We sell and install workshop machines for joiners, sign makers and prototype shops.
We need a large format CNC gantry router on its own stand, with its controls and a desk for the operator's laptop.

1. Volume: 100 a year.
2. Work: a standard 1,250 × 2,500 mm sheet lies flat on the bed. With tool changing fitted, the cutter covers at least 1,100 × 2,000 mm in one clamping.
3. Height: vertical stroke of at least 130 mm. Work 120 mm high passes under a fitted cutter.
4. Cutting: wood, plastics and aluminium, with forces up to 100 N. The cutter gives less than 0.3 mm under that force. Steps are 0.01 mm or finer.
5. Speed: at least 10 m/min along and across the bed.
6. Loads: 150 kg on the bed, 20 kg on the desk.
7. Spindle: our 1,050 W milling motor, with a 43 mm collar, SK20 holders and pneumatic release at 6 bar. At least four tools change without the operator. No tool may be released while turning.
8. Customers' equipment: clamps use DIN 508 M8 nuts for 10 mm slots at 100 mm pitch. The extraction hose is 50 mm.
9. Surroundings: dust and chips, 10 to 35 °C, one shift a day.
10. Space: 4.2 × 2.6 m including the desk. Total mass is at most 700 kg. Floors may be 15 mm out of level.
11. Supply: one 230 V, 16 A socket, drawing at most 1,700 W.
12. Safety: no fingers in the drives from the sides or from below. An emergency stop is within reach of the desk. Electrical equipment follows EN 60204-1.
13. Build cost: at most €11,000, without the milling motor.

The designer's answer:

## What the sheet and the floor decide

The sheet sets the length, and the 4.2 m bay decides what moves. The cutter's 100 N is small, so stiffness and a stalled axis size the parts.

| Choice | Taken | Weighed | Why it loses |
|---|---|---|---|
| Long axis | gantry moves | table moves | 2.5 m table + 2.0 m stroke = 4.5 m |
| Long drive | standing screw, turning nut | turning screw | see below |
| Bed | extruded planks on crossbars | 20 mm steel plate | 1.25 × 2.5 × 0.02 m × 7,850 = 490 kg of the 700 |
| Guides | round shafts in extruded seats | profiled rails | need machined seats almost 3 m long, against the cost aim |
| Motors | steppers, open loop | servos | four servo drives, against the cost aim |

## A screw too long to turn

At 10 mm lead, 10 m/min needs 1,000 rpm. A 16 mm bar 2,866 mm long, clamped at both ends, whirls at about 540 rpm (22.4/(2πL²) × √(EI/ρA)). A 32 mm screw would barely reach 1,000 rpm, and weighs 18 kg. A pinion of 40 mm pitch diameter turns 1.4 N m into only 70 N, so it would need a reducer.

So the screws along and across the bed stand still. A belt, 28 teeth to 28, turns a steel sleeve that holds the ball nut. One end of each screw is bolted; nine disc springs pull on the other. Between 20 and 35 °C the aluminium frame outgrows the steel by 2,876 × 12×10⁻⁶ × 15 = 0.5 mm; the springs allow 1 mm.

| Axis | Needs | One motor gives |
|---|---|---|
| Along | 95 kg (estimate) at 1 m/s² + 100 N = 195 N | 1.4 N m × 2π × 0.9 / 10 mm = 790 N, two fitted |
| Across | 25 kg at 1 m/s² + 100 N = 125 N | 790 N |
| Vertical | 13 kg: 128 N weight + 13 N + 100 N = 241 N | 0.9 N m × 2π × 0.9 / 4 mm = 1,270 N |

The vertical axis has no brake. Its slide turns the screw back with at most 128 N × 4 mm / 2π = 0.08 N m. Detent and preloads should hold about 0.19 N m, still to be tested. Preload fades with wear, and a stop may catch hands under the cutter, so the vertical motor must get a spring-applied brake, at some weight and height.

## Carrying the bed over its own drives

The long drives ride under the bed, away from chips, on arms that pass below the side profiles. These profiles can therefore stand only on feet near their ends. Four of the ten crossbars are propped from the stand, on three levelling studs each. Every other crossbar lies next to a propped one or is screwed to an end plate.

On each side, two 20 mm shafts, 34 mm apart, guide the gantry on four grooved rollers. A flexible lip closes each side slot, and printed wedges lift it where the upright passes.

## A tool 218 mm ahead of its guides

The carriage runs on two shafts 126 mm apart. Stalled, the vertical drive pushes with up to 1.6 N m × 2π × 0.9 / 4 mm = 2,260 N, and tilting puts 2,260 × 218 / 126 / 2 = 1.96 kN along each roller axle. Deep-groove bearings with end float would let the cutter swing, so each of these rollers has two preloaded 7200 B angular contact bearings, of 3.35 kN static rating.

The beam, 235 mm deep and 190 mm high, is three extrusions and a rear cover; the main extrusion has closed cells against twist. The cross drive sits in its rear chamber. A milled bridge reaches over the beam's inner wall to it.

## Uprights that hide the cables

Each upright is five 3 mm steel layers, laser-cut and bonded to 15 mm. The three core layers leave a 54 mm cable duct and trap the roller-adjusting nuts. A solid plate would need the duct milled open and then covered.

Cables and air run from the cabinet through a chain under the bed, up the right upright, through a chain in the beam and over a small one to the slide.

## Making a hundred a year

| Family | Material | Process, and what it asks |
|---|---|---|
| Stand, desk bracket | mild steel S235 | sawn tube, welded; oversize holes take up weld error |
| Side profiles, crossbars, planks, beam, vertical profile | aluminium 6063-T6 | extruded; constant section, with screw ports and slots drawn in |
| Shafts | hardened shaft steel | cut and tapped; seat lips rolled onto those along and across the bed |
| Rollers | bearing steel 100Cr6 | turned, hardened, ground |
| Uprights | mild steel S235 | laser-cut; flat layers only |
| Carriage plates, bridge, bearing blocks | aluminium 6061-T6 | milled, mostly from one side |
| Links, drive arms, rack bars | aluminium 6061-T6 | sawn bright bar |
| Cabinet | steel DC01 | laser-cut, folded, welded |
| Lip wedges | PA12 | powder-printed, no tool |

The side profile alone uses 2 × 2.876 m × 100 = 575 m a year, which justifies a die. Cast uprights or plates would need patterns and still need machining.

Motors, ball screws, belts, bearings, chains, drivers, supplies, switches and valves are bought.

## Changing tools and stopping

Five sprung forks at the rear serve five tools, one of them in the spindle. The changer's valve gets power only 15 s after the spindle goes dead. The desk's mushroom button, or a loss of air, drops the drives and spindle together until the start button is pressed.

## Building and servicing

The stand is welded first. Shafts slide into their profiles, crossbars join the sides, and planks go on. Dowel holes are reamed through the screwed-up parts, which then stay together as sets. The gantry runs onto its shafts, the screws are threaded in, and the end plates follow. The machine is levelled on its studs before the guards close it.

For greasing the long drives, the front guard under the stand comes off. The beam's rear cover opens the cross drive.

## Check against the brief

| Target | Verdict |
|---|---|
| Sheet and work area | met: bed 1,400 × 2,876 mm, with 2,521 mm of its length free ahead of the rack, for a sheet of 1,250 × 2,500; 1,265 × 2,290 mm covered, 1,100 × 2,000 asked |
| Stroke; height under cutter | met: 145 mm for 130; 145 mm for 120, under a cutter standing 34 mm out |
| Give under 100 N | to be tested: estimated 0.2 mm along, 0.27 mm across, against 0.3; vertical give still to be worked out |
| Step | met: 10 mm / 2,000 = 0.005 mm, under the 0.01 |
| Speed | to be tested: laid out for 12 m/min, 1,200 rpm at the motor |
| 150 kg on bed | to be tested for sag |
| 20 kg on desk | to be tested: 200 N × 1.03 m gives only 26 MPa in the arm, but the screws into the MDF top are unproven |
| Spindle, four tools | met: 43 mm clamp, five tools |
| No release while turning | to be tested: the spindle must stop within the timer's 15 s |
| Clamps, hose | met: 10 mm slots at 100 mm pitch, 50 mm spigot |
| Dust, temperature, one shift | 0.5 mm of growth taken up; sealing and wear to be tested |
| Space | met: about 3.75 × 2.35 m, within 4.2 × 2.6 |
| Mass | met on estimate: first put at 545 kg, about 630 kg by the drawn volumes, of 700 allowed; to be weighed |
| Floor | met: feet lift 33 mm, and the floor needs 15 |
| 1,700 W | missed: ratings add up to 1,050 + 600 + 60 = 1,710 W, before losses; the motor supply must shrink to 480 W: at 88% efficiency 1,050 + 540 / 0.88 = 1,664 W, to be tested |
| Safety | missed from below: the guard's 28 mm cable slot lets fingers in and must get split rubber round its leads; drives otherwise closed in, stop at the desk; finger gaps at legs and cable slots, and EN 60204-1, to be tested |
| Cost | not costed: parts and labour must be priced against the €11,000 before release; steppers, round shafts, laser-cut uprights and sawn bar serve it |

I accept these weak spots:

- The travel is 2,490 mm and the rack takes its last 200, so a full sheet can't be cut round in one clamping.
- Without encoders, lost steps go unseen.
- The guides sink an estimated 0.2 mm against the bed under the gantry.

Two I don't accept: the vertical rollers must be renewed after the holder rams a fixture at full thrust, and such a jam also takes the carriage's axles past what they bear alone. As both carry the spindle, the vertical driver must get less current (half still gives 635 N for 241 N), and both must be worked out for a stalled motor.

To do, as the model below shows none of it yet; all five hold up its release:

1. Find room and wiring for the brake.
2. Settle driver current, axles and vertical rollers.
3. Fill the guard's slot.
4. Run all axes on the smaller supply.
5. Price parts and labour against the €11,000.

design.py (build123d, millimetres) builds the pieces and their assembly, and ends with product, the parts list, where each made piece names the folder of its shop programs. Its other words: bodies: what moves as one, the first standing still; joins: how the copies of a body hold; joints: a tree, each at 0 in the pose drawn; stops: copies that meet at the end of a range; couples: gears, screws, belts and cables; cables: drawn only; order: each copy with the way it comes from, and how far; show: about six seconds of the product at work; bends: pressed aside as the other moves; carries: the load of its use; yearly: how many are made in a year; spec: the ratings, loads, sizes and flows of such a product; drives: what moves each axis; tools: tool points with their payload; tolerances: datums, sizes and fits that matter, by piece. Part 1 of 6:

FILE: design.py
"""X runs across the bed, y along it, z up."""

import math
from collections import namedtuple
from functools import cache

from build123d import *


# Stand
STAND_H, STAND_W, STAND_OVER = 880, 1620, 30
LEG, LEG_WALL, LEG_Z = 80, 3, 50
CAP_T, FOOT_PLATE_T = 3, 12
TOP_RAIL, LOW_RAIL, LOW_RAIL_Z = (70, 70, 2.5), (50, 70, 2), 155  # width, height, wall
VENT_D, VENT_DROP = 8, 14
PAD, PAD_L = (40, 20), 90
DESK_SLEEVE, CRUSH_WALL, CRUSH_PLAY = 14, 2.5, 0.2  # keep bolts from crushing the leg
# The drive arms pass under the side profiles, so four crossbars carry these between their feet: each stands on three studs, which level it, on a bolster that reaches over the chain.
# Under the gantry the guides then sink about 0.2 against the bed.
PROPPED, PROP_X = (2, 4, 5, 7), (-520, 0, 520)
BOLSTER, BOLSTER_L, BOLSTER_Z, PIER_X, SOCKET_HOLE = (60, 40, 4), 1070, 940, 280, 22
FLOAT_HOLE, LARGE_WASHER, LARGE_WASHER_T = 11, (17, 6.4), 3  # M6 may stand 2.5 off its place in the weldment
SHELF_T, SHELF_W, SHELF_GAP = 15, 1570, 0.2
SHELF_SEAM_X = -405  # each bay is a board and a strip, as a sheet is only 1220 wide
TRAY_L, TRAY_W, TRAY_H, TRAY_T, TRAY_X, TRAY_HOLE = 1430, 200, 20, 2, 425, (28, 134, 1700)
# The Y drives sweep close over the bearers, so sheets close the stand's top from below, and a strip the slit under each end plate. The front sheet comes off for greasing.
UNDER_T, UNDER_HALF, UNDER_SEAM, UNDER_LEG_GAP, UNDER_SLOT_Y = 1.5, 762, 2, 8, 1732
UNDER_SCREW_X, UNDER_SCREW_OFF, UNDER_SCREW_IN, UNDER_HOLE = (-500, 0, 500), 12, 10, 8  # off: from a seam; in: from a side
RIVET_NUT, RIVET_NUT_HEAD = (7, 9), (10, 1)  # M5, as the tubes' walls are too thin to tap
END_GUARD, END_GUARD_Y, END_GUARD_PLAY = (1528, 38, 2), 16, 0.5

# Desk
DESK, DESK_Z = (640, 490, 25), 1150
DESK_TUBE, DESK_ARM_Z, DESK_REACH, DESK_ANGLE = (40, 60, 2.5), 620, 625, 44
DESK_PLATE, DESK_PLATE_X, DESK_BOLT_PITCH = (70, 150, 8), 765, 110
DESK_FLANGE, DESK_SCREW_PITCH = (220, 5), 180
STOP_BOX, STOP_AT, STOP_LUG, STOP_STROKE = (72, 56), (20, 60), 45, 4  # emergency stop under the desk's left edge

# Frame
WIDTH, LENGTH, END_T, BED_W = 1596, 2900, 12, 1400
END_Z, EAR_Z, EAR_R = 903, 1088, 16
FOOT_D, FOOT_H, FOOT_Y = 26, 40, 62
CROSSBAR, CROSSBAR_FLANGE, CROSSBARS, END_SCREW_PITCH = (50, 36), 4, 10, 150  # the crossbars are sawn together, to one length
SLOT_PITCH, SLOTS, PLANK_H, PLANK_SKIN, PLANK_GAP = 100, 14, 19, 5, 0.4
T_SLOT, SLOT_WALL = (10, 7, 16, 14), 5  # T-slot for DIN 508 nuts M8 x 10: mouth, lip, room, depth
PLANK_SCREW, PLANK_TONGUE = 84, (5, 3.5)  # a plank has two whole slots; its neighbour's edge holds its tongue down

# Side profile: u from its closed face, v from its base
SHAFT_D, SHAFT_U, SHAFT_V, SHAFT_LEAD, CUP_R = 20, 21.5, (57, 91), (0.5, 2), 16
SEAT_PLAY, SEAT_ANGLE = 0.8, 50  # each shaft lies on two lands, which stand steeper than the rollers' flanks
SEAT_WRAP, ROLL_GROOVE, ROLL_GROOVE_AT = 3.5, 1.9, 11.5  # on Y and X, a wheel rolls a groove into both lips of a seat, which closes them on the shaft from end to end
WALL_H, WALL_T, BOSS_U, NOTCH_U = 145, 4.4, 5.5, 31.2
TOP_PORT, FOOT_PORT, KEYHOLE = (SHAFT_U, 134.5), (SHAFT_U, 12), (27, 139.8)
COVER_U, COVER_PORTS, COVER_GROOVES = 96, [(75, 134.5), (84, -26)], (82, 92, 102)
COVER_WALL_U, COVER_WALL_T = 78, 2  # an inner wall closes the cover to a box, which bears an operator who leans on it
COVER_FOOT, COVER_LEG_T, COVER_BOLT_Y = (16, 10), 4, 360  # its foot closes the gap above the stand, and is bolted to each top rail twice, on washers packed to suit
LIP_T, LIP_ROOT, LIP_LEAVES = 1.4, 36, (15, 18)  # the sealing lip bends at its root, and between its two leaves
LIP_FLAT, LIP_UP = (21.3, 0), (71, 90)  # the leaves' angles over the slot, and beside the upright
LIP_LIFT = [(-230, LIP_FLAT), (-170, (44, 26)), (-130, (74, 56)), (-100, (78, 80)), (-70, LIP_UP)]  # from the gantry's middle

# Rollers
RollerSize = namedtuple("RollerSize", "d w off waist bearing spacer collar nose screw preload")  # off: from its axis to the shaft's; bearing: bore, outside, width, inner ring
ROLLER = RollerSize(30, 20, 21, 16, (8, 19, 6, 11.5), 11, (14, 8.5), 11.2, 5, 0)  # on Y and Z, with 698 bearings
# The X rollers take the tool's tilting moment along their axles: each has two 7200 B back to back, and a spacer ground short of its shoulder for 450 N of preload.
X_ROLLER = RollerSize(40, 26, 26, 25, (10, 30, 9, 18), 14, (18, 6.5), 14, 6, 0.015)
# End float in the Z rollers would show fourfold at the tool, so each spacer is ground to suit its roller and bearings, for 150 N of preload. The Y rollers keep theirs, to follow both guides.
Z_ROLLER = ROLLER._replace(preload=0.1)
FLANK_R, FLANK_ANGLE = 11.5, 35  # a pointed arch, which bears on the shaft with both flanks
SEAT_FIT = 0.01  # N6, ground; the shoulders and the end screw carry the thrust
RELIEF_R, RELIEF_DEPTH, RELIEF_W, RELIEF_RAMP = 0.6, 0.2, 2, 0.75  # DIN 509 E, at the bottom of each seat
AXLE_STUD, AXLE_THREAD, AXLE_PLAY, AXLE_SHORT = 24, 12.5, 0.01, 0.3  # the axle ends short, so that its screw clamps the inner rings
AXLE_HOLE, AXLE_SET = 0.2, 2  # play in the plate, and the travel in a slot
SHIM = 1  # under the Y and Z axles; packs of 0 to 2 match the rollers' span to that of the shafts
PLATE_T = 15  # every plate that carries rollers

# Uprights: five layers; sizes along the bed from the gantry's middle, and heights above the floor
LAYERS, LAYER_T, Y_ROLLER_Y = 5, 3, 135
FOOT_HALF, FOOT_Z, TONGUE, TONGUE_Z = 170, (945, 1074), (-105, 90), 888
NECK, NECK_Z, HEAD_OVER, HEAD_R = (-80, 130), 1100, 3, 20
DUCT_W, DUCT, DUCT_WINDOW = 54, [(48, 904), (48, 1075), (249, 1278), (249, 1338)], (51, 36)  # cable duct
LANE = 7.6  # pitch of the leads in it
JACK_NUT = (8, 4)  # DIN 557 M5
DOWEL_D, DOWEL_DEPTH, ARM_DOWELS, BEAM_DOWELS = 6, 13, (-14, 14), [(79, 1326), (79, 1418)]  # they register the layers, the arm and the beam
FOOT_EARTH, HEAD_EARTH_B, BEAM_EARTH = (2, 925), (175, 218), (715, 1395)
# A wedge as thick as the upright stands on each shoulder of its foot. Its nose runs under the sealing lip, and its ramp folds the lip up until it lies against the upright's inner face.
WEDGE_NOSE, WEDGE_PEAK, WEDGE_OVER, WEDGE_EDGE = 4, 1112, 8, 2  # the rear one overhangs the foot by less than the buffer leaves
WEDGE_TONGUE, WEDGE_TONGUE_Y, WEDGE_PLAY, WEDGE_SCREW_IN = 10, (-108, 136), 0.2, 8  # its tongue lies between the skins
ARM = (196, 80, 20)
ARM_SCREWS, BRACKET_SCREWS = (-28, 0, 28), (14, 32)

# Revolving-nut drive
SCREW_D, LEAD, Z_LEAD, BALL_NUT = 16, 10, 4, (28, 42)
NUT_POCKETS, POCKET = (14, 32), (4.1, 2)  # two set screws enter the nut, for torque and thrust
# A fixed screw is bolted to the front end plate or the right upright, which takes the thrust; a keeper holds its flats there, outside the nut's reach.
# At the other end a shoulder screw slides in the plate, and disc springs pull on it: 1700 N, and 1200 to 2200 N with 1 mm of error or warmth either way. A new belt passes here.
KEEPER, KEEPER_SCREW, SCREW_FLATS = (26, 4), 22, (13, 6)
TENSION_SCREW, TENSION_HEAD, TENSION_HOLE, END_WASHER = (10, 40, 13), (16, 7), 10.5, (25, 10.5, 4)  # ISO 7379: shoulder, its length, the thread's length
DISC_SPRING, DISCS, PACK_L = (23, 10.2, 1.25, 1.9), 9, 14  # DIN 2093: outside, bore, thickness, free height; in series; fitted length
SLEEVE_SHIM, SHIM_NIP = 1, 0.03  # the motor plate bolts flat on its block, and clamps the outer rings through a shim that is peeled to stand so far proud
GREASE_GROOVE, GREASE_WAY = (4, 1), (-8, 3.5)  # round each ball nut; and the place and size of the way to the Z nut, from a nipple in the Z plate's left edge
Y_SCREW_X, Y_DRIVE_Y = 600, -70
BLOCK, BLOCK_AXIS, BLOCK_WAIST = (50, 61, 24), 36, 33
BLOCK_SCREW, BLOCK_BASE_SCREW, STRIP_SCREW, BLOCK_DOWEL = 19, 10.5, (9, -18), (4, 19.5, 9)  # dowel: across, from the middle, deep
SLEEVE_BEARING = (25, 37, 7, 28.8)  # 71805
SLEEVE_BORE, SLEEVE_TAIL, SLEEVE_HEAD, SLEEVE_PITCH = 17.5, 31, (40, 48), 1.5
SPACER_D, RING_NUT, RING_HOLES_Z = 28.5, (32, 16), 12.5
MOTOR, MOTOR_HOLES, MOTOR_PILOT, MOTOR_SHAFT, MOTOR_FLANGE = (60, 86), 47.14, (38.1, 1.6), (8, 30), 6  # NEMA 24
MOTOR_PLATE_T, MOTOR_PLATE_HALF, EARTH_X, EARTH_RIM = 4, 32, -34, 8
TEETH, BELT_PITCH, BELT_TEETH, BELT_W, PULLEY_W, PULLEY_Z = 28, 5, 53, 15, 20, 10
FAN, FAN_HOLES, FAN_Z, STRIP_T = (40, 10), 32, -55, 1.5
SWITCH, SWITCH_HOLES = (40, 26, 12), (33, 17.5)  # holes: back from the sensing face, pitch
BUFFER, FLAG, FLAG_GAP = (15, 20), (7, 40), 2  # the X and Y switches pass their flags, so an overrun ends on the buffers
Y_SWITCH_Y, X_SWITCH_X, X_SWITCH_B = FOOT_HALF - SWITCH[1] / 2, -72, 145
Z_SWITCH_GAP, Z_OVERRUN, STOP_HEAD = 3.5, 1.5, 10  # the Z stops meet the end plates before the switch can

# Beam: b runs back from its front face
BEAM_Y, BEAM_D, BEAM_Z, BEAM_WALL_B, BEAM_FLOOR = 2760, 235, (1285, 1475), 70, 4
X_SHAFT_Z, CELL_B, CELL_WALL, CELL_PORT = (1298, 1424), 32, 4, (62, 1361)  # a closed cell between the shafts
CELL_BACK, CELL_TOP = 90, 1432  # and a taller one behind them take the twist
APRON_T = 2.5  # hides the lower shaft, whose rollers run under the beam
BRUSH_Z, FRONT_Z, FRONT_LIP, SERVICE_T, SERVICE_LAP = (1415, 1437), 1292, 5, 1.5, 9
FLOOR_PORTS, ROOF_PORTS, FRONT_PORTS = [(74, 1294), (226, 1294)], [(7, 1467), (165, 1467.5), (226, 1466)], [(6.5, 1335), (6.5, 1395)]
SERVICE_SCREWS_X, SERVICE_SCREWS_Z = (-700, -235, 235, 700), (1306, 1454)
X_SCREW_Z, X_DRIVE_X = 1340, 0  # the back of the motor plate, from the carriage's middle

# Carriage
X_ROLLER_X, X_PLATE_HALF, X_PLATE_Z, X_PLATE_EAR = 68, 85, (1246, 1448), (52, 1464)
LINK, LINK_Z, LOWER_LINK_X, UPPER_LINK_X = 16, (1256, 1426), (-42, 0, 42), (28, 48)
LOWER_LINK_L, LINK_DOWEL_X, LINK_DOWEL_OUT, LINK_BORE = 100, 20, 7, (11, 6.5)  # the dowels stand out behind, into the roller guard
ROLLER_GUARD, ROLLER_GUARD_Z, ROLLER_GUARD_LEAN = (184, 36, 35), 1247, 20  # width, height, depth at its foot
ROLLER_GUARD_GAP, ROLLER_GUARD_BORE = 1.5, (16, 32)  # bore: across, and its floor
BRIDGE_T, BRIDGE_KEEL, BRIDGE_HALF, WINDOW_W = 8, 12, 46, 34  # the keel deepens it from the roller plate's back to the hanger
BRIDGE_SCREW_X, BRIDGE_DOWEL_IN = (23, 40), 11  # a dowel stands between each pair of screws
HANGER_H, HANGER_T, HANGER_GAP, HANGER_SCREW_X, HANGER_DOWEL_X = 130, 10, 3, (-37, 0, 37), 25
Z_PLATE_HALF, Z_PLATE_TOP, Z_WINDOW, Z_ROLLER_Z = 75, 1585, (1416, 1530), (1282, 1495)
NUT_BLOCK, NUT_BLOCK_Z, NUT_NECK, NUT_SCREWS_Z = (38, 66, 48), 1362, (26, 11), (1376, 1398)
BOX_D, BOX_Z, BOX_T, BOX_SCREWS_Z, LID_SKIRT, LID_SCREW_X = 155, 1479, 1.5, (1520, 1560), 14, 30
VALVES, VALVES_Z = (20, 110, 60), 1535

# Z unit: d runs forward from the profile's rear face
Z_PROFILE, Z_FOOT, Z_END_T, Z_END_OVER, Z_GAP = (180, 80, 398), 1232, 10, 2, 3
Z_SHAFT_X, Z_SCREW_D, Z_SLOT_W, Z_MID_SLOT_W, Z_T_SLOTS = 34, 43, 26, 28, (-66, -44, 44, 66)
Z_WEB, Z_FRONT_WALL = (21.5, 3.5), 6  # a triangular cell stands behind each shaft
Z_GROOVE, Z_GROOVES_X, Z_GROOVE_D = (1.2, 0.6), (-28, 28), 8
Z_SIDE_SLOT, Z_SIDE_SLOT_D, Z_FOOT_NOTCH = (7, 2), 71, 3  # it runs down each side, and on through the bottom plate
Z_TOP_NOTCH = (-77, -44, 4)  # in the top plate's rear edge, beside the motor: from, to, d
Z_PORTS = [(x, d) for x in (-83.5, 83.5) for d in (6.5, 73.5)]
Z_BEARING = (10, 26, 8, 15.1)  # 7000
NIP = 0.6  # the pair, which may be 0.5 narrow, stands out of its seat, so that the retainer always clamps it
HOUSING_FLANGE, HOUSING, HOUSING_BORE, HOUSING_WAIST = (78, 5), (40, 68), (28, 53), 22
RETAINER_T, RETAINER_PCD, COUPLING, Z_SCREW_L = 4, 33, (25, 30), 247
TOOL_D, COLLAR_D = 150, 43  # Euro collar
CLAMP_Z, CLAMP_H, CLAMP_BASE, CLAMP_HALF, CLAMP_CAP, CLAMP_GAP, CLAMP_SCREW_X = 1372, 40, (156, 16), 38, 36, 1, 30
CHANGER, NOSE_Z, SPINDLE_TOP = (74, 1286), 1240, 1636
HOOD, HOOD_Z, HOOD_T, HOOD_FRONT, HOOD_STROKE, SKIRT_H = (130, 186), 1199, 6, 120, 60, 32
STUB, STUB_Y = (50, 44, 42), -85  # hose spigot 50
CYLINDER, CYLINDER_X, CYLINDER_Z, CYLINDER_SINK = (44, 26, 93), 62, 1275, 5

CHAIN_WALL, CHAIN_END_L, CHAIN_TAB = 1.4, 40, 24
Y_CHAIN, Y_CHAIN_X, Y_CHAIN_Y = (54, 28, 46, 75), 500, (1377, 1520, -50)  # bend, fixed end, moving end
Y_LINK_LIFT = 2  # the moving end link runs midway between the tray and the bolsters
X_CHAIN, X_CHAIN_B, X_CHAIN_X = (46, 28, 40, 65.5), 196, (-645, 10, -10)
Z_CHAIN, Z_CHAIN_X, Z_CHAIN_D, Z_CHAIN_Z = (38, 20, 24, 40), 56, 22, 1685
Z_LANES, SLIDE_EARTH_D = [Z_CHAIN_X + x for x in (-11.5, -4.8, 1.6, 6.2, 10.8)], 66
CLIP, CLIP_WALL, CLIPS_X = (7.4, 12, 15), 1.2, (-600, -300, 0, 300, 600)  # bore, foot, width; they hold the left motor's lead on the beam's floor
Z_LINK_H, LID_HOLE = 20, (33, 16)  # 229 of chain lie between its end links; the top of the travel needs 209

# Tool rack and length sensor
RACK_X, RACK_L, RACK_BOLTS, CHEEK_T = 100, 490, (-150, 150), 10
RACK_BASE, RACK_BASE_Y, RACK_BAR, RACK_BAR_Z = (40, 15), 2553, (30, 30), 1105
FORKS, FORK_PITCH, FORK_BLOCK, FORK, FORK_SCREW_X = 5, 100, (44, 15, 30), (44, 4), 12
FORK_BACK, FORK_PRONG, TOOL_DRAW = 27, 14, 26  # block and prongs, from the holder's axis; a holder is free after 20, and the Z slide clears the blocks for 33
FORK_CATCH = 0.5  # each prong springs aside by about this, and keeps the holder in
HOLDER_FLANGE, HOLDER_GROOVE, HOLDER_GROOVE_W, HOLDER_TAPER = (36, 12), 29, 5, (22.2, 12.6, 33)  # SK20, 7:24
SENSOR_AT, VICE_AT = (550, 2555), (-255, 2495)

# Cabinet: a runs along the bed, h up, c out from its back
CABINET, CABINET_AT, CABINET_T, CABINET_LIP = (750, 500, 190), (578, 2460), 1.5, 18
DOOR, DOOR_GAP, HINGE, HINGE_H = (730, 490, 18.5), 3.5, (377, 200), (-170, 170)
KNUCKLE, HINGE_END = (10, 30), 19.8  # the door's knuckle lies between two of the cabinet's, so that it can't be lifted off
DOOR_SEAL = (10, 5)  # foam strip, squeezed by 30%
LOCKS, VENTS, VENT_HOLE, VENT_SCREWS = [(-315, -127), (-315, 127)], [(-170, -142), (248, 125)], 116, 105
CAM_T, CAM_L, CAM_RAMP, CAM_SKEW, CAM_RAMP_R = 4, 54, 15, 35, 36.5  # the ramp meets the cabinet's lip flat, and draws the door onto its seal
MAIN_SWITCH_H, BUTTON_H, CONTROLS_C, MAIN_SWITCH_SCREWS = 157, 66, 120, 24
ENTRY, ENTRY_AT, ENTRY_PITCH = (110, 46), (250, 100), 13
SIDE_EARTH = (-195, 70)  # the head of the cabinet's earth stud lies low in the side with the switches
GLAND_AT, PANEL_EARTH, DOOR_EARTH = (190, 60), (-20, 40), (270, -30)
CABINET_BOLTS, REGULATOR_AT = [(a, c) for a in (-200, 200) for c in (45, 140)], (300, 150)
PANEL, PANEL_C, PANEL_SCREWS = (680, 440, 2), 12, (640, 400)
DIN_RAIL, DIN_AT = 400, (-105, 140)  # top-hat rail 35 x 7.5
SUPPLY, SUPPLY_AT, SUPPLY_HOLES = (225, 124, 41), (-200, -90), (150, 50)
DRIVER, DRIVERS_A, DRIVERS_H, DRIVER_HOLES = (34, 118, 76), (90, 150, 210, 270), -110, 110
BOARD, BOARD_AT, BOARD_LIFT = (150, 100, 1.6), (220, 100), 8
BOARD_HOLES = [(x, y) for x in (-70, 0, 70) for y in (-45, 45)]
BOARD_PLUGS = {"power": (-54, 40), "safety": (-34, 40), "relay": (-15, 40), "gantry": (22, 40), "sensor": (52, 40), "USB": (62, 0), **{k: (-51 + 34 * k, -41) for k in range(4)}}
MODULES = {  # on the rail: place along it, width, height, depth
    "Breaker": (-170, 36, 85, 70), "Mains filter": (-125, 50, 90, 75), "Contactor": (-75, 45, 80, 85), "Safety relay": (-39, 23, 90, 100), "Spindle breaker": (-17, 18, 85, 70),
    "Spindle relay": (5, 23, 90, 80), "Run-down timer": (27, 18, 85, 70), "Auxiliary supply": (58, 40, 90, 100), "Terminal row": (125, 90, 55, 45)}

X_TRAVEL, Y_TRAVEL, Z_TRAVEL = 1265, 2490, 145
CARRIAGE_X, Z_HEADROOM = -610, 30
RACK_ZONE = 200  # the rack stands in this last part of the Y travel; the controller leaves it before it moves across

# Sizes that follow from these
SIDES = (1, -1)
INNER_L, MID_Y = LENGTH - 2 * END_T, LENGTH / 2
LEG_X = (STAND_W - LEG) / 2
LEG_Y = (LEG / 2 - STAND_OVER, MID_Y, LENGTH + STAND_OVER - LEG / 2)
LEG_L, BAY = STAND_H - CAP_T - LEG_Z - FOOT_PLATE_T, LEG_Y[1] - LEG_Y[0]
SHELF_Z = LOW_RAIL_Z + LOW_RAIL[1] / 2
TOP_RAIL_X, TOP_RAIL_Z, END_RAIL_Y = (STAND_W - TOP_RAIL[0]) / 2, STAND_H - TOP_RAIL[1] / 2, TOP_RAIL[0] / 2 - STAND_OVER
PROFILE_Z = STAND_H + PAD[1] + FOOT_H
MID_V = sum(SHAFT_V) / 2
CROSSBAR_Z, CROSSBAR_L = PROFILE_Z + MID_V, BED_W + 2 * BOSS_U
CROSSBAR_AT = [(k / (CROSSBARS - 1) - 0.5) * (INNER_L - CROSSBAR[0]) for k in range(CROSSBARS)]
BEARER_Y = [MID_Y + CROSSBAR_AT[k] for k in PROPPED]
BED_Z = CROSSBAR_Z + CROSSBAR[1] / 2 + PLANK_H
SLOT_X = [(k - (SLOTS - 1) / 2) * SLOT_PITCH for k in range(SLOTS)]
PLANK_X = [x + SLOT_PITCH / 2 for x in SLOT_X[::2]]
PLANK_SCREW_X = sorted(PLANK_X + [s * (x + PLANK_SCREW) for s in SIDES for x in PLANK_X if x >= 0])
END_SCREW_X = [(k - 4.5) * END_SCREW_PITCH for k in range(10)]
ROLLER_V = (SHAFT_V[0] - ROLLER.off, SHAFT_V[1] + ROLLER.off)
ROLLER_OUT = ROLLER.w / 2 + ROLLER.collar[1] + SHIM  # from a roller's middle to its plate
UPRIGHT_X = BED_W / 2 + SHAFT_U + ROLLER_OUT
BEAM_L, GANTRY_Y = 2 * UPRIGHT_X, MID_Y + Y_TRAVEL / 2
BEAM_AT = BEAM_Y - GANTRY_Y
Y_SCREW_GAP, X_SCREW_GAP = (TENSION_SCREW[1] - PACK_L - END_WASHER[2] - t for t in (END_T, PLATE_T))
Y_SCREW_L, X_SCREW_L = INNER_L - Y_SCREW_GAP, BEAM_L - X_SCREW_GAP
ARM_Z, ARM_Y = TONGUE_Z + 2, Y_DRIVE_Y + BLOCK[2] / 2
Y_SCREW_Z = ARM_Z + ARM[2] + BLOCK_AXIS
BELT_SPAN = (BELT_TEETH - TEETH) * BELT_PITCH / 2
PULLEY_R = TEETH * BELT_PITCH / math.tau - 0.57
HEAD_Z = PULLEY_Z + PULLEY_W
NUT_IN_SLEEVE, NUT_IN_BLOCK = HEAD_Z + SLEEVE_HEAD[1] - BALL_NUT[1], NUT_BLOCK_Z + NUT_BLOCK[2] - BALL_NUT[1]
NUT_OIL, SLEEVE_SEAT = sum(NUT_POCKETS) / 2, SLEEVE_SHIM + 2 * SLEEVE_BEARING[2]
Z_GREASE_Z = NUT_IN_BLOCK + NUT_OIL
SLEEVE_SET, NUT_SET_Z = ([start + z for z in NUT_POCKETS] for start in (NUT_IN_SLEEVE, NUT_IN_BLOCK))
X_SHAFT_B = BEAM_WALL_B - SHAFT_U
X_PLATE_B = X_SHAFT_B - X_ROLLER.w / 2 - X_ROLLER.collar[1] - PLATE_T  # front face of the roller plate
Z_PLATE_B = X_PLATE_B - LINK - PLATE_T
X_SCREW_B = CELL_BACK + HANGER_GAP + HANGER_T + BLOCK_AXIS
Z_REAR_Y = BEAM_Y + Z_PLATE_B - Z_GAP
Z_SHAFT_D, Z_ROLLER_X = ROLLER_OUT - Z_GAP, Z_SHAFT_X + ROLLER.off
Z_TOP = Z_FOOT + Z_PROFILE[2] + Z_END_T
Z_SEAT = Z_TOP - HOUSING[1]
TOOL_Y = Z_REAR_Y - TOOL_D
Y_SWITCH_Z, Z_SWITCH_Z = CROSSBAR_Z + FLAG[0] / 2 + FLAG_GAP, Z_FOOT + Z_HEADROOM + Z_SWITCH_GAP
Z_STOP_Z = (Z_FOOT + Z_HEADROOM + Z_OVERRUN + STOP_HEAD / 2, Z_FOOT + Z_PROFILE[2] + Z_HEADROOM - Z_TRAVEL - Z_OVERRUN - STOP_HEAD / 2)
FORK_Y, RACK_BAR_Y = TOOL_Y + FORK_BACK, TOOL_Y + FORK_BACK + (RACK_BAR[0] - FORK_BLOCK[1]) / 2
FORK_Z = RACK_BAR_Z + RACK_BAR[1] + FORK_BLOCK[2]
FORK_X = [(k - (FORKS - 1) / 2) * FORK_PITCH for k in range(FORKS)]

# Metric threads: pitch and clearance hole
PITCH = {3: 0.5, 4: 0.7, 5: 0.8, 6: 1, 8: 1.25, 10: 1.5, 12: 1.75}
CLEAR = {3: 3.4, 4: 4.5, 5: 5.5, 6: 6.6, 8: 9}
CLINCH = {3: (4.2, 6.3, 1.5), 4: (5.4, 7.9, 2)}  # clinch nuts: hole, body and height
EX, EY, EZ = Vector(1, 0, 0), Vector(0, 1, 0), Vector(0, 0, 1)
ABOVE, BELOW = (Align.CENTER, Align.CENTER, Align.MIN), (Align.CENTER, Align.CENTER, Align.MAX)
CUT = Mode.SUBTRACT


# Features that many pieces share

def on(x=0, y=0, z=0, up=EZ, along=None):
    """A place whose own z points along up, and whose own x along along."""
    return Plane((x, y, z), x_dir=along or (EY if abs(up.X) > 0.9 else EX), z_dir=up).location


def grid(w, h, x=0, y=0):
    return [(x + i * w / 2, y + j * h / 2) for i in (-1, 1) for j in (-1, 1)]


def core(m):
    return round(m - PITCH[m] + 0.01, 1)


def drill(places, d, depth):
    with Locations(*places):
        Cylinder(d / 2, depth, align=BELOW, mode=CUT)


def tap(places, m, depth):
    """Blind threads, drilled three pitches deeper."""
    drill(places, m, depth)
    drill(places, core(m), depth + 3 * PITCH[m])


def countersink(places, m, depth):
    """Holes for ISO 10642 heads."""
    drill(places, CLEAR[m], depth)
    with Locations(*places):
        Cone(CLEAR[m] / 2, 1.12 * m, 1.12 * m - CLEAR[m] / 2, align=BELOW, mode=CUT)


def patch(x0, x1, y0, y1, r=0, mode=Mode.ADD):
    """A rectangle between two corners."""
    with Locations(((x0 + x1) / 2, (y0 + y1) / 2)):
        w, h = abs(x1 - x0), abs(y1 - y0)
        RectangleRounded(w, h, r, mode=mode) if r else Rectangle(w, h, mode=mode)


def discs(points, d, mode=CUT):
    with Locations(*points):
        Circle(d / 2, mode=mode)


def slots(points, length, width, turn=0):
    with Locations(*points):
        SlotOverall(length, width, rotation=turn, mode=CUT)


def block(x0, x1, y0, y1, z0, z1, mode=Mode.ADD):
    with Locations(((x0 + x1) / 2, (y0 + y1) / 2, (z0 + z1) / 2)):
        Box(abs(x1 - x0), abs(y1 - y0), abs(z1 - z0), mode=mode)


def peg(d, z0, z1, points=((0, 0),), mode=Mode.ADD):
    with Locations(*[(x, y, min(z0, z1)) for x, y in points]):
        Cylinder(d / 2, abs(z1 - z0), align=ABOVE, mode=mode)


def outline(points, mode=Mode.ADD):
    """A closed outline; a third number rounds that corner."""
    with BuildSketch(mode=Mode.PRIVATE) as shape:
        turn = sum(a[0] * b[1] - a[1] * b[0] for a, b in zip(points, points[1:] + points[:1]))
        Polygon(*[p[:2] for p in (points if turn > 0 else points[::-1])], align=None)
        for x, y, r in (p for p in points if len(p) > 2):
            fillet(shape.vertices().sort_by_distance((x, y, 0))[0], r)
    add(shape.sketch, mode=mode)


def mirrored(half):
    """An outline from its right half."""
    return half + [(-p[0], *p[1:]) for p in half[::-1]]


def port(at, m, opening):
    """An extruded screw port at the tap's core size, open toward that angle."""
    discs([at], core(m) + 5, Mode.ADD)
    discs([at], core(m))
    with Locations(Pos(*at) * Rot(Z=opening) * Pos(3.5, 0)):
        Rectangle(7, core(m) / 2, mode=CUT)


def shaft_seat(at, toward, rolled=False):
    """The shaft lies toward that angle, in a vee of two flat lands. Rolled, the lips hold it there."""
    with BuildSketch(mode=Mode.PRIVATE) as seat:
        Circle((SHAFT_D + SEAT_PLAY) / 2)
        with PolarLocations(SHAFT_D / 2 + 1, 2, -SEAT_ANGLE, 4 * SEAT_ANGLE):
            Rectangle(2, SHAFT_D / 2, mode=CUT)
        if rolled:
            patch(-SHAFT_D, 0, -SHAFT_D, SHAFT_D, mode=CUT)
            Circle(SHAFT_D / 2)
            discs([(-SEAT_WRAP, s * ROLL_GROOVE_AT) for s in SIDES], ROLL_GROOVE, Mode.ADD)
    with Locations(Pos(*at) * Rot(Z=toward)):
        add(seat.sketch, mode=CUT)


def axle_holes(points, size, turn):
    """The first two are slots, in which set screws push the rollers onto their shaft."""
    d = size.bearing[0] + AXLE_HOLE
    slots(points[:2], d + AXLE_SET, d, turn)
    discs(points[2:], d)


def both_ends(points, length):
    return [on(x, y, s * length / 2, s * EZ) for x, y in points for s in SIDES]


def spin(points, mode=Mode.ADD):
    """Revolves (radius, height) points about z."""
    with BuildSketch(Plane.XZ, mode=Mode.PRIVATE) as half:
        outline(points)
    revolve(half.sketch, Axis.Z, mode=mode)


def bush(inner, outer, z0, z1, edge=0.4):
    """Points of a ring's section, with all edges broken."""
    a, b = inner / 2, outer / 2
    return [(a + edge, z0), (b - edge, z0), (b, z0 + edge), (b, z1 - edge), (b - edge, z1), (a + edge, z1), (a, z1 - edge), (a, z0 + edge)]


def flange(edge, span, height, t, lip=0, reach=None):
    """A wall bent up with an inner radius of t. edge: its outside at the sheet's underside, x outward. reach: from and to along the edge, above the bend."""
    r, plane = 2 * t, Plane(edge * Plane.XZ.location)
    with BuildSketch(plane, mode=Mode.PRIVATE) as bend:
        discs([(-r, r)], 2 * r, Mode.ADD)
        discs([(-r, r)], 2 * t)
        patch(-r, 0, 0, r, mode=Mode.INTERSECT)
    extrude(bend.sketch, span / 2, both=True)
    low, high = reach or (-span / 2, span / 2)
    with Locations(edge):
        block(-t, 0, low, high, r, height - (r if lip else 0))
    if lip:
        flange(edge * on(0, 0, height, -EX, EZ), span, lip, t)


def tray(w, h, height, t):
    """A sheet with four walls; its corners are relieved, and closed to 0.3."""
    block(2 * t - w / 2, w / 2 - 2 * t, 2 * t - h / 2, h / 2 - 2 * t, 0, t)
    for turn, out, side in ((0, w, h), (90, h, w), (180, w, h), (270, h, w)):
        half = side / 2 - t - 0.3
        flange(Rot(Z=turn) * Pos(out / 2, 0), side - 6 * t, height, t, reach=(-half, half))


# Stand: welded tube

def tube(size, length, middle=0):
    w, h, wall = size
    with BuildSketch(Plane.XY.offset(middle), mode=Mode.PRIVATE) as section:
        RectangleRounded(w, h, 2 * wall)
        RectangleRounded(w - 2 * wall, h - 2 * wall, wall, mode=CUT)
    extrude(section.sketch, length / 2, both=True)


def vented_rail(size, length):
    with BuildPart() as rail:
        tube(size, length)
        drill([on(0, -size[1] / 2, 0, -EY)], VENT_D, size[2])
    return rail.part


def make_leg():
    with BuildPart() as leg:
        tube((LEG, LEG, LEG_WALL), LEG_L)
        drill([on(LEG / 2, 0, LEG_L / 2 + CAP_T - VENT_DROP, EX)], VENT_D, LEG_WALL)
    return leg.part


def make_desk_leg():
    middle = STAND_H - CAP_T - LEG_L / 2
    with BuildPart() as leg:
        tube((LEG, LEG, LEG_WALL), LEG_L)
        drill([on(DESK_PLATE_X - LEG_X, -LEG / 2, DESK_ARM_Z + s * DESK_BOLT_PITCH / 2 - middle, -EY) for s in SIDES], DESK_SLEEVE + CRUSH_PLAY, LEG)
    return leg.part


def make_leg_cap():
    with BuildPart() as cap:
        with BuildSketch():
            RectangleRounded(LEG, LEG, 2 * LEG_WALL)
        extrude(amount=CAP_T)
    return cap.part


def make_foot_plate():
    with BuildPart() as plate:
        with BuildSketch():
            RectangleRounded(LEG, LEG, 2 * LEG_WALL)
        extrude(amount=FOOT_PLATE_T)
        drill([on(z=FOOT_PLATE_T)], 12, FOOT_PLATE_T)
    return plate.part


def make_top_rail():
    """A socket reaches the nuts of the side cover's bolts from below."""
    (w, h, wall), stations = TOP_RAIL, [s * COVER_BOLT_Y for s in SIDES]
    with BuildPart() as rail:
        tube(TOP_RAIL, BAY - LEG)
        drill([on(w / 2, h / 2 - VENT_DROP, 0, EX)], VENT_D, wall)
        drill([on(0, h / 2, y, EY) for y in stations], FLOAT_HOLE, wall)
        drill([on(0, -h / 2, y, -EY) for y in stations], SOCKET_HOLE, wall)
        drill([on(UNDER_HALF - UNDER_SCREW_IN - TOP_RAIL_X, -h / 2, y, -EY) for y in stations], RIVET_NUT[0], wall)
    return rail.part


def top_cross_member(size, length):
    """It takes the underguards' rivet nuts on both sides of its middle."""
    with BuildPart() as rail:
        add(vented_rail(size, length))
        drill([on(s * UNDER_SCREW_OFF, -size[1] / 2, x, -EY) for s in SIDES for x in UNDER_SCREW_X], RIVET_NUT[0], size[2])
    return rail.part


def make_top_cross_rail():
    return top_cross_member(TOP_RAIL, STAND_W - 2 * LEG)


def make_top_bearer():
    return top_cross_member(LOW_RAIL, STAND_W - 2 * TOP_RAIL[0])


PIER_H, BOLSTER_TOP = BOLSTER_Z - STAND_H, BOLSTER_Z + BOLSTER[1]


def make_pier():
    return vented_rail(LOW_RAIL, PIER_H)


def make_bolster():
    """A socket reaches each stud's lower nut from below."""
    _, h, wall = BOLSTER
    with BuildPart() as bolster:
        tube(BOLSTER, BOLSTER_L)
        drill([on(0, h / 2, x, EY) for x in PROP_X], FLOAT_HOLE, wall)
        drill([on(0, -h / 2, x, -EY) for x in PROP_X], SOCKET_HOLE, wall)
    return bolster.part


def make_low_rail():
    return vented_rail(LOW_RAIL, BAY - LEG)


def make_low_cross_rail():
    return vented_rail(LOW_RAIL, STAND_W - 2 * LEG)


def make_shelf_bearer():
    return vented_rail(LOW_RAIL, 2 * LEG_X - LOW_RAIL[0])


PAD_EARTH = on(-PAD[0] / 2, 0, -10, -EX, EZ)


def make_stand_pad():
    with BuildPart() as pad:
        Box(*PAD, PAD_L)
        drill([on(0, PAD[1] / 2, PAD_L / 2 - PAD[1], EY)], FLOAT_HOLE, PAD[1])
        tap([PAD_EARTH], 4, 8)
    return pad.part


def make_desk_sleeve():
    with BuildPart() as sleeve:
        with BuildSketch():
            Circle(DESK_SLEEVE / 2)
            Circle(DESK_SLEEVE / 2 - CRUSH_WALL, mode=CUT)
        extrude(amount=LEG)
    return sleeve.part


Y_FIXED_X = Y_CHAIN_X - 2 * Y_CHAIN[3]
TRAY_HOLE_X = Y_FIXED_X + 2


def make_chain_tray():
    """Two lengths meet over the middle of the stand; the rear one holds the chain's fixed end."""
    length, x, middle = TRAY_L, Y_FIXED_X - TRAY_X, MID_Y + TRAY_L / 2
    with BuildPart() as sheet:
        with BuildSketch():
            Rectangle(TRAY_W - 4 * TRAY_T, length)
            slots([(TRAY_HOLE_X - TRAY_X, TRAY_HOLE[2] - middle)], TRAY_HOLE[1], TRAY_HOLE[0], 90)
        extrude(amount=TRAY_T)
        for turn in (0, 180):
            flange(Rot(Z=turn) * Pos(TRAY_W / 2, 0), length, TRAY_H, TRAY_T)
        drill([on(x + s * 9, Y_CHAIN_Y[1] + CHAIN_TAB / 2 - middle, TRAY_T) for s in SIDES], CLINCH[4][0], TRAY_T)
    return sheet.part


# Underguards: y runs from the stand's middle toward one end
UNDER_NOTCH_X, UNDER_JOINT, UNDER_END = LEG_X - LEG / 2 - UNDER_LEG_GAP, BEARER_Y[-1] - MID_Y, MID_Y - END_RAIL_Y
under_screws = lambda rows, side: [(x, y) for y in rows for x in UNDER_SCREW_X] + [(s * (UNDER_HALF - UNDER_SCREW_IN), BAY / 2 + side * COVER_BOLT_Y) for s in SIDES]
MIDDLE_UNDER_SCREWS = under_screws((UNDER_SCREW_OFF, BEARER_Y[-2] - MID_Y + UNDER_SCREW_OFF, UNDER_JOINT - UNDER_SCREW_OFF), -1)
END_UNDER_SCREWS = under_screws((UNDER_JOINT + UNDER_SCREW_OFF, UNDER_END - UNDER_SCREW_OFF), 1)


def underguard(seam, notch, end, screws, cables=False):
    """Full width from the seam on a bearer to the notch, and on between the legs to its end."""
    with BuildPart() as sheet:
        with BuildSketch():
            outline(mirrored([(UNDER_HALF, seam, 3), (UNDER_HALF, notch, 3), (UNDER_NOTCH_X, notch, 10), (UNDER_NOTCH_X, end, 3)]))
            discs(screws, UNDER_HOLE)
            if cables:
                slots([(TRAY_HOLE_X, UNDER_SLOT_Y - MID_Y)], TRAY_HOLE[1], TRAY_HOLE[0], 90)
        extrude(amount=UNDER_T)
    return sheet.part


MIDDLE_UNDERGUARD = (UNDER_JOINT - UNDER_SEAM / 2, LEG / 2 + UNDER_LEG_GAP, UNDER_SEAM / 2, MIDDLE_UNDER_SCREWS)


def make_middle_underguard():
    return underguard(*MIDDLE_UNDERGUARD)


def make_slotted_underguard():
    return underguard(*MIDDLE_UNDERGUARD, cables=True)


def make_end_underguard():
    return underguard(UNDER_JOINT + UNDER_SEAM / 2, BAY - LEG / 2 - UNDER_LEG_GAP, UNDER_END, END_UNDER_SCREWS)


def make_end_guard():
    """It stands on an end rail, behind the end plate, and bridges the pads."""
    (length, h, t), x, half = END_GUARD, BED_W / 2 + SHAFT_U, PAD[0] / 2 + END_GUARD_PLAY
    with BuildPart() as strip:
        with BuildSketch():
            outline(mirrored([(length / 2, 0), (length / 2, h, 4)]))
            for s in SIDES:
                patch(s * x - half, s * x + half, 0, PAD[1] + END_GUARD_PLAY, mode=CUT)
        extrude(amount=t)
    return strip.part


def shelf_outline(side):
    """From the seam to that side of the stand, notched round two legs. x runs along the bed, y to the left."""
    x, y, end, seam = (BAY - LEG) / 2 - 2, side * (LEG / 2 + 2 - LEG_X), (BAY - SHELF_GAP) / 2, -SHELF_SEAM_X - side * SHELF_GAP / 2
    outline(mirrored([(end, seam), (end, y), (x, y, 4.5), (x, -side * SHELF_W / 2)]))


def make_shelf_board():
    with BuildPart() as board:
        with BuildSketch():
            shelf_outline(1)
        extrude(amount=SHELF_T)
    return board.part


def make_shelf_strip():
    with BuildPart() as board:
        with BuildSketch():
            shelf_outline(-1)
        extrude(amount=SHELF_T)
    return board.part


def make_cabinet_board():
    """The rear board takes the cabinet's bolts."""
    with BuildPart() as board:
        with BuildSketch():
            shelf_outline(1)
            discs([(CABINET_AT[1] + a - MID_Y - BAY / 2, -CABINET_AT[0] - c) for a, c in CABINET_BOLTS], CLEAR[6])
        extrude(amount=SHELF_T)
    return board.part


# Desk

DESK_ARM_L = DESK_REACH - DESK_TUBE[1] / 2
DESK_POST_L = DESK_Z - DESK[2] - DESK_FLANGE[1] - DESK_ARM_Z + DESK_TUBE[1] / 2


def make_desk_plate():
    with BuildPart() as plate:
        with BuildSketch():
            RectangleRounded(*DESK_PLATE[:2], 4)
            discs([(0, s * DESK_BOLT_PITCH / 2) for s in SIDES], CLEAR[8])
        extrude(amount=DESK_PLATE[2])
    return plate.part


def make_desk_arm():
    """Mitred at z = 0, square at the post."""
    spare = DESK_TUBE[0]
    with BuildPart() as arm:
        tube(DESK_TUBE, DESK_ARM_L + spare, (DESK_ARM_L - spare) / 2)
        split(bisect_by=Plane(Rot(Y=-DESK_ANGLE)), keep=Keep.TOP)
        drill([on(0, -DESK_TUBE[1] / 2, DESK_ARM_L / 2, -EY)], VENT_D, DESK_TUBE[2])
    return arm.part


def make_desk_post():
    with BuildPart() as post:
        tube(DESK_TUBE, DESK_POST_L)
    return post.part


def make_desk_flange():
    side, t = DESK_FLANGE
    with BuildPart() as plate:
        with BuildSketch():
            RectangleRounded(side, side, 15)
        extrude(amount=t)
        for x, y in grid(DESK_SCREW_PITCH, DESK_SCREW_PITCH):
            drill([on(x, y, t)], CLEAR[4], t)
    return plate.part


STOP_X = STOP_AT[0] - DESK[0] / 2
STOP_SCREWS = [(STOP_X + STOP_BOX[1] / 2, STOP_AT[1] + s * STOP_LUG) for s in SIDES]
DESK_SCREWS = grid(DESK_SCREW_PITCH, DESK_SCREW_PITCH) + STOP_SCREWS


def make_desk_top():
    with BuildPart() as top:
        with BuildSketch():
            RectangleRounded(*DESK[:2], 2)
        extrude(amount=DESK[2])
        drill([on(x, y, 0, -EZ) for x, y in DESK_SCREWS], 3, 21)  # pilots
    return top.part


# Frame

def guide_wall(rolled):
    """The wall from v = 27 up, with its two shaft seats, crossbar slot, T-slot and lip groove."""
    low, high = SHAFT_V
    slot = CROSSBAR[1] / 2 + 0.25
    with BuildSketch(mode=Mode.PRIVATE) as wall:
        discs([(SHAFT_U, v) for v in SHAFT_V], 2 * CUP_R, Mode.ADD)
        patch(0, 40, low - SEAT_WRAP, high + SEAT_WRAP, mode=Mode.INTERSECT)
        patch(BOSS_U, NOTCH_U, MID_V - 6, MID_V + 6)
        patch(NOTCH_U, 40, MID_V - 7, MID_V + 7, mode=CUT)
        outline([(0, 27), (WALL_T, 27), (WALL_T, 49, 2), (9, 49, 1), (9, MID_V - slot), (0, MID_V - slot, 0.6)])
        outline([(0, MID_V + slot, 0.6), (9, MID_V + slot), (9, 99, 1), (WALL_T, 99, 2), (WALL_T, 120.5, 1.5), (9, 120.5, 1.5), (9, 137.5, 1.5),
                 (17, 139.5), (25, 135.5), (35, 135.5, 1), (35, 138.8, 1), (31, 138.8), (31, WALL_H, 1.5), (17, 143.5, 40), (0, 137.5, 2.5),
                 (0, 133, 0.6), (2.2, 133), (2.2, 135.5), (6.4, 135.5), (6.4, 123.5), (2.2, 123.5), (2.2, 126), (0, 126, 0.6)])
        shaft_seat((SHAFT_U, low), 90, rolled)
        shaft_seat((SHAFT_U, high), 270, rolled)
        port(TOP_PORT, 6, 225)
        discs([KEYHOLE], 4.2)
        patch(KEYHOLE[0], 32, KEYHOLE[1] - 1, KEYHOLE[1] + 1, mode=CUT)
    return wall.sketch


def side_profile_section(rolled):
    with BuildSketch() as section:
        add(guide_wall(rolled))
        outline([(0, 27.5), (0, 26.5), (3, 23, 3), (3, 9.7, 8), (13.2, 9.7, 1.5), (13.2, 3), (7.5, 3, 0.8), (7.5, 0, 0.8), (35.3, 0, 0.8), (35.3, 3, 0.8),
                 (29.7, 3), (29.7, 14, 2), (7.3, 14, 4.7), (7.3, 24.5, 3), (WALL_T, 27.5)])
        discs([FOOT_PORT], 12, Mode.ADD)
        port(FOOT_PORT, 6, 270)
        bolt_slot(SHAFT_U, 0)
    return section.sketch


def bolt_slot(x, y):
    """A slot, open downward, for the head of an M6 hexagon bolt."""
    patch(x - 3.3, x + 3.3, y, y + 3, mode=CUT)
    patch(x - 5.2, x + 5.2, y + 3, y + 7.6, mode=CUT)


def make_side_profile(rolled=True):
    with BuildPart() as profile:
        extrude(side_profile_section(rolled), INNER_L / 2, both=True)
        drill(both_ends([TOP_PORT, FOOT_PORT], INNER_L), 6, 16)
        drill([on(NOTCH_U, MID_V, z, EX) for z in CROSSBAR_AT], CLEAR[8], NOTCH_U - BOSS_U)
    return profile.part


def side_cover_section():
    out, low, top, wall = COVER_U, END_Z + 2 - PROFILE_Z, WALL_H - 0.5, COVER_WALL_U
    (w, h), bolt, sole = COVER_FOOT, TOP_RAIL_X - BED_W / 2, STAND_H + LARGE_WASHER_T - PROFILE_Z
    with BuildSketch() as section:
        outline([(60, top, 1), (72, top, 30), (out, 137, 8), (out, low, 14), (wall, low), (wall, low + 2.5),
                 (out - 2.5, low + 2.5, 11.5), (out - 2.5, 135.2, 5.5), (71.6, top - 2.5, 27.5), (60, top - 2.5, 1)])
        patch(wall, wall + COVER_WALL_T, low, top - 3.5)
        patch(wall, wall + COVER_LEG_T, sole + h, low)
        patch(bolt - w / 2, bolt + w / 2, sole, sole + h, 1)
        bolt_slot(bolt, sole)
        patch(out - 3.7, out - 2, COVER_GROOVES[0] - 5, COVER_GROOVES[-1] + 5)
        for v in COVER_GROOVES:
            patch(out - 1.2, out, v - 1.5, v + 1.5, mode=CUT)
        patch(COVER_PORTS[0][0] - 2, wall, COVER_PORTS[0][1], top - 2.4)
        patch(COVER_PORTS[1][0] - 4, COVER_PORTS[1][0] + 4, low + 2, COVER_PORTS[1][1])
        for at, opening in zip(COVER_PORTS, (270, 90)):
            port(at, 6, opening)
    return section.sketch


def make_side_cover():
    with BuildPart() as cover:
        extrude(side_cover_section(), INNER_L / 2, both=True)
        drill(both_ends(COVER_PORTS, INNER_L), 6, 16)
    return cover.part

def guide_shaft(length, threads=(8, 8)):
    """Both ends have a lead-in, for its seat and for the rollers."""
    r, end, (drop, run) = SHAFT_D / 2, length / 2, SHAFT_LEAD
    with BuildPart() as shaft:
        spin([(0, -end), (r - drop, -end), (r, run - end), (r, end - run), (r - drop, end), (0, end)])
        for s, m in zip(SIDES, threads):
            tap([on(z=s * end, up=s * EZ)], m, 18)
    return shaft.part


def make_y_shaft():
    return guide_shaft(INNER_L)


def crossbar_section():
    w, h, t = CROSSBAR[0] / 2, CROSSBAR[1] / 2, CROSSBAR_FLANGE
    void = [(4.5, h - t, 1), (4.5, 5.5), (6.5, 2.5), (6.5, -2.5), (1.5, -6.5), (1.5, 9.8 - h), (7.4, 9.8 - h, 1), (7.4, t - h, 1), (w - 2.2, t - h, 1),
            (w - 2.2, -7), (w - 6, -4.5), (w - 6, 4.5), (w - 2.2, 7), (w - 2.2, h - t, 1)]
    with BuildSketch() as section:
        RectangleRounded(*CROSSBAR, 2)
        outline(void, CUT)
        outline([(-p[0], *p[1:]) for p in void], CUT)
        discs([(0, 0)], core(8))
        bolt_slot(0, -h)
    return section.sketch


def make_crossbar():
    tops = [on(0, CROSSBAR[1] / 2, x, EY) for x in PLANK_SCREW_X]
    with BuildPart() as bar:
        extrude(crossbar_section(), CROSSBAR_L / 2, both=True)
        drill(both_ends([(0, 0)], CROSSBAR_L), 8, 16.5)
        drill(tops, 5, 12.5)
        drill(tops, core(5), CROSSBAR[1] / 2)
    return bar.part


def make_end_crossbar():
    with BuildPart() as bar:
        add(make_crossbar())
        drill([on(CROSSBAR[0] / 2, 0, x, EX) for x in END_SCREW_X], 6, 6)
    return bar.part


def plank_section(screws, tongue):
    """The top lies at y = 0. A pair of legs stands under each row of screws; the edge at -x may have a tongue."""
    (mouth, lip, room, depth), (reach, thick) = T_SLOT, PLANK_TONGUE
    edge, wall, skin, foot = SLOT_PITCH - PLANK_GAP / 2, room / 2 + SLOT_WALL, -PLANK_SKIN, -PLANK_H
    lap = [(edge, 0, 0.4), (edge, foot + thick), (edge - 3, foot + thick, 0.6), (edge - 3, skin, 1.5)]
    hook = [(-edge, 0, 0.4), (-edge, foot + thick), (-edge - reach, foot + thick, 0.6), (-edge - reach, foot, 0.6), (3 - edge, foot, 0.6), (3 - edge, skin, 1.5)]
    rib = mirrored([(3, skin), (3, foot), (5.5, foot), (5.5, skin, 1.5)][::-1])
    box = mirrored([(wall, skin, 2), (wall, foot, 1), (room / 2, foot), (room / 2, foot + 1.5)])
    slot = mirrored([(mouth / 2, 0, 0.6), (mouth / 2, -lip), (room / 2, -lip), (room / 2, -depth)])
    at = lambda x, points: [(x + p[0], *p[1:]) for p in points]
    under = sorted([at(x, rib) for x in screws] + [at(s * SLOT_PITCH / 2, box) for s in SIDES], reverse=True)
    left = hook if tongue else [(-p[0], *p[1:]) for p in lap]
    with BuildSketch() as section:
        outline(lap + sum(under, []) + left[::-1] + at(-SLOT_PITCH / 2, slot[::-1]) + at(SLOT_PITCH / 2, slot[::-1]))
        for s in SIDES:
            port((s * 23, skin - 3), 5, 270)
    return section.sketch


BED_PLANK, MIDDLE_PLANK = ((0, PLANK_SCREW), True), ((-PLANK_SCREW, 0, PLANK_SCREW), False)


def plank(screws, tongue):
    with BuildPart() as length:
        extrude(plank_section(screws, tongue), INNER_L / 2, both=True)
        countersink([on(x, 0, z, EY) for x in screws for z in CROSSBAR_AT], 5, PLANK_SKIN)
    return length.part


def make_bed_plank():
    return plank(*BED_PLANK)


def make_middle_plank():
    return plank(*MIDDLE_PLANK)


def across(points):
    """Points of the side profile's section, on both sides of an end plate."""
    return [(s * (BED_W / 2 + u), PROFILE_Z + v) for s in SIDES for u, v in points]


END_SHAFTS = across([(SHAFT_U, v) for v in SHAFT_V])
END_PORTS = across([TOP_PORT, FOOT_PORT, *COVER_PORTS])
END_BALL_SCREWS = [(s * Y_SCREW_X, Y_SCREW_Z) for s in SIDES]
END_BUFFERS = [(s * (UPRIGHT_X + PLATE_T / 2), CROSSBAR_Z) for s in SIDES]
END_FLAGS, END_EARTH = [(s * (UPRIGHT_X + PLATE_T + SWITCH[2] / 2), CROSSBAR_Z) for s in SIDES], (-660, 940)
END_CROSSBAR, END_KEEPERS = [(x, CROSSBAR_Z) for x in END_SCREW_X], [(x, z + KEEPER_SCREW) for x, z in END_BALL_SCREWS]


def make_end_plate():
    """Heights are those above the floor; z = 0 is the inner face."""
    mouth, lip, room, depth = T_SLOT
    top, ear = BED_Z - 0.5, BED_W / 2 - 2
    with BuildPart() as plate:
        with BuildSketch():
            outline(mirrored([(WIDTH / 2, END_Z, EAR_R), (WIDTH / 2, EAR_Z - 7, 10), (WIDTH / 2 - 24, EAR_Z, 40), (ear, EAR_Z, 10), (ear, top, 3)]))
            for x in SLOT_X:
                patch(x - mouth / 2 - 0.5, x + mouth / 2 + 0.5, BED_Z - depth, BED_Z, mode=CUT)
                patch(x - room / 2 - 0.5, x + room / 2 + 0.5, BED_Z - depth - 2, BED_Z - lip + 0.5, 1, CUT)
            discs(END_SHAFTS, CLEAR[8])
            discs(END_BALL_SCREWS, TENSION_HOLE)
            discs(END_PORTS + END_CROSSBAR, CLEAR[6])
        extrude(amount=END_T)
        tap([on(x, z, 0, -EZ) for x, z in END_BUFFERS + END_FLAGS + END_KEEPERS + [END_EARTH]], 4, 7.5)
    return plate.part


def make_round_foot():
    r = FOOT_D / 2
    with BuildPart() as bar:
        spin([(0, 0), (r - 1, 0), (r, 1), (r, FOOT_H - 1), (r - 1, FOOT_H), (0, FOOT_H)])
        tap([on(up=-EZ), on(z=FOOT_H)], 6, 15)
    return bar.part


def make_screw_keeper():
    w, t = KEEPER
    with BuildPart() as keeper:
        with BuildSketch():
            outline(mirrored([(w / 2, -w / 2 - 2, 8), (w / 2, 10, 8), (7, KEEPER_SCREW + 8, 5)]))
            patch(-SCREW_FLATS[0] / 2 - 0.1, SCREW_FLATS[0] / 2 + 0.1, -SCREW_D / 2 - 1, SCREW_D / 2 + 1, 2, CUT)
            discs([(0, KEEPER_SCREW)], CLEAR[4])
        extrude(amount=t)
    return keeper.part


# Rollers

def flank_centre(size):
    angle, spare = math.radians(FLANK_ANGLE), FLANK_R - SHAFT_D / 2
    return size.off + spare * math.cos(angle), spare * math.sin(angle)


def roller(size):
    seat, width, half, r = size.bearing[1] - SEAT_FIT, size.bearing[2], size.w / 2, size.d / 2
    shoulder, sunk = half - width, seat / 2 + RELIEF_DEPTH
    side = [(size.waist / 2, shoulder), (sunk, shoulder, RELIEF_R), (sunk, shoulder + RELIEF_W - RELIEF_RAMP), (seat / 2, shoulder + RELIEF_W),
            (seat / 2, half - 0.4), (seat / 2 + 0.4, half), (r - 0.5, half), (r, half - 0.5)]
    out, up = flank_centre(size)
    with BuildPart() as wheel:
        spin(side + [(x, -z, *rounded) for x, z, *rounded in side[::-1]])
        with BuildSketch(Plane.XZ):
            discs([(out, up)], 2 * FLANK_R, Mode.ADD)
            discs([(out, -up)], 2 * FLANK_R, Mode.INTERSECT)
        revolve(axis=Axis.Z, mode=CUT)
    return wheel.part


def roller_spacer(size):
    with BuildPart() as ring:
        spin(bush(size.bearing[0] + 0.1, size.spacer, 0, size.w - 2 * size.bearing[2] - size.preload, 0.1))
    return ring.part


def axle(size):
    """The collar's back lies at z = 0; the stud runs toward -z."""
    r, (collar, length), tip = size.bearing[0] / 2, size.collar, size.collar[1] + size.w - AXLE_SHORT
    journal = r - AXLE_PLAY / 2
    with BuildPart() as pin:
        spin([(0, -AXLE_STUD), (r - 0.8, -AXLE_STUD), (r, 0.8 - AXLE_STUD), (r, 0), (collar / 2, 0), (collar / 2, length - 1), (size.nose / 2, length - 1),
              (size.nose / 2, length), (journal, length), (journal, tip - 0.4), (journal - 0.4, tip), (0, tip)])
        tap([on(z=tip)], size.screw, 2 * size.screw + 1.5)
    return pin.part


def make_roller():
    return roller(ROLLER)


def make_x_roller():
    return roller(X_ROLLER)


def make_roller_spacer():
    return roller_spacer(ROLLER)


def make_x_roller_spacer():
    return roller_spacer(X_ROLLER)


def make_z_roller_spacer():
    return roller_spacer(Z_ROLLER)


def make_axle():
    return axle(ROLLER)


def make_x_axle():
    return axle(X_ROLLER)


# Uprights, bonded from five layers: x runs along the bed from the gantry's middle, y is the height above the floor

def in_head(points):
    return [(BEAM_AT + b, z) for b, z in points]


HEAD_SHAFTS, HEAD_SCREW = in_head([(X_SHAFT_B, z) for z in X_SHAFT_Z]), in_head([(X_SCREW_B, X_SCREW_Z)])
HEAD_BEAM = in_head([CELL_PORT, *FLOOR_PORTS])
HEAD_COVERS = in_head(ROOF_PORTS + FRONT_PORTS)
HEAD_BUFFER = in_head([(X_PLATE_B + PLATE_T / 2, sum(X_SHAFT_Z) / 2)])
HEAD_FLAG = in_head([(X_SWITCH_B + FLAG_GAP + FLAG[0] / 2, X_PLATE_Z[1] + BRIDGE_T + SWITCH[2] / 2)])
Y_AXLES = [(s * Y_ROLLER_Y, PROFILE_Z + v) for v in ROLLER_V for s in SIDES]
FOOT_ARM = [(ARM_Y + y, ARM_Z + ARM[2] / 2) for y in ARM_SCREWS]
FOOT_SWITCH = [(Y_SWITCH_Y + s * SWITCH_HOLES[1] / 2, Y_SWITCH_Z + SWITCH_HOLES[0]) for s in SIDES]
JACK_NUT_Z = FOOT_Z[0] + 10
DOWELS = in_head(BEAM_DOWELS) + [(ARM_Y + y, ARM_Z + ARM[2] / 2) for y in ARM_DOWELS]
HEAD_KEEPER, *HEAD_EARTH = in_head([(b, X_SCREW_Z + KEEPER_SCREW) for b in (X_SCREW_B, *HEAD_EARTH_B)])
SKIN_THREADS = HEAD_BUFFER + HEAD_FLAG + HEAD_EARTH + [HEAD_KEEPER, FOOT_EARTH]
WINDOWS = [(y, z + s * (DUCT_WINDOW[1] / 2 + 2)) for s, (y, z) in zip(SIDES, (DUCT[0], DUCT[-1]))]


KNEES = [(BEAM_AT - HEAD_OVER, BEAM_Z[0]), (BEAM_AT + BEAM_D + HEAD_OVER, BEAM_Z[0] - 4)]
WEDGE_TONGUES = [(WEDGE_TONGUE_Y[0], -FOOT_HALF), (WEDGE_TONGUE_Y[1], FOOT_HALF)]
WEDGE_SCREWS = [(y + s * WEDGE_SCREW_IN, FOOT_Z[1] - WEDGE_TONGUE / 2) for tongue in WEDGE_TONGUES for s, y in zip(SIDES, sorted(tongue))]


def neck_edge(k, z):
    """The point at that height on the neck's front (0) or rear (1) edge."""
    y, knee = KNEES[k]
    return NECK[k] + (y - NECK[k]) * (z - NECK_Z) / (knee - NECK_Z), z
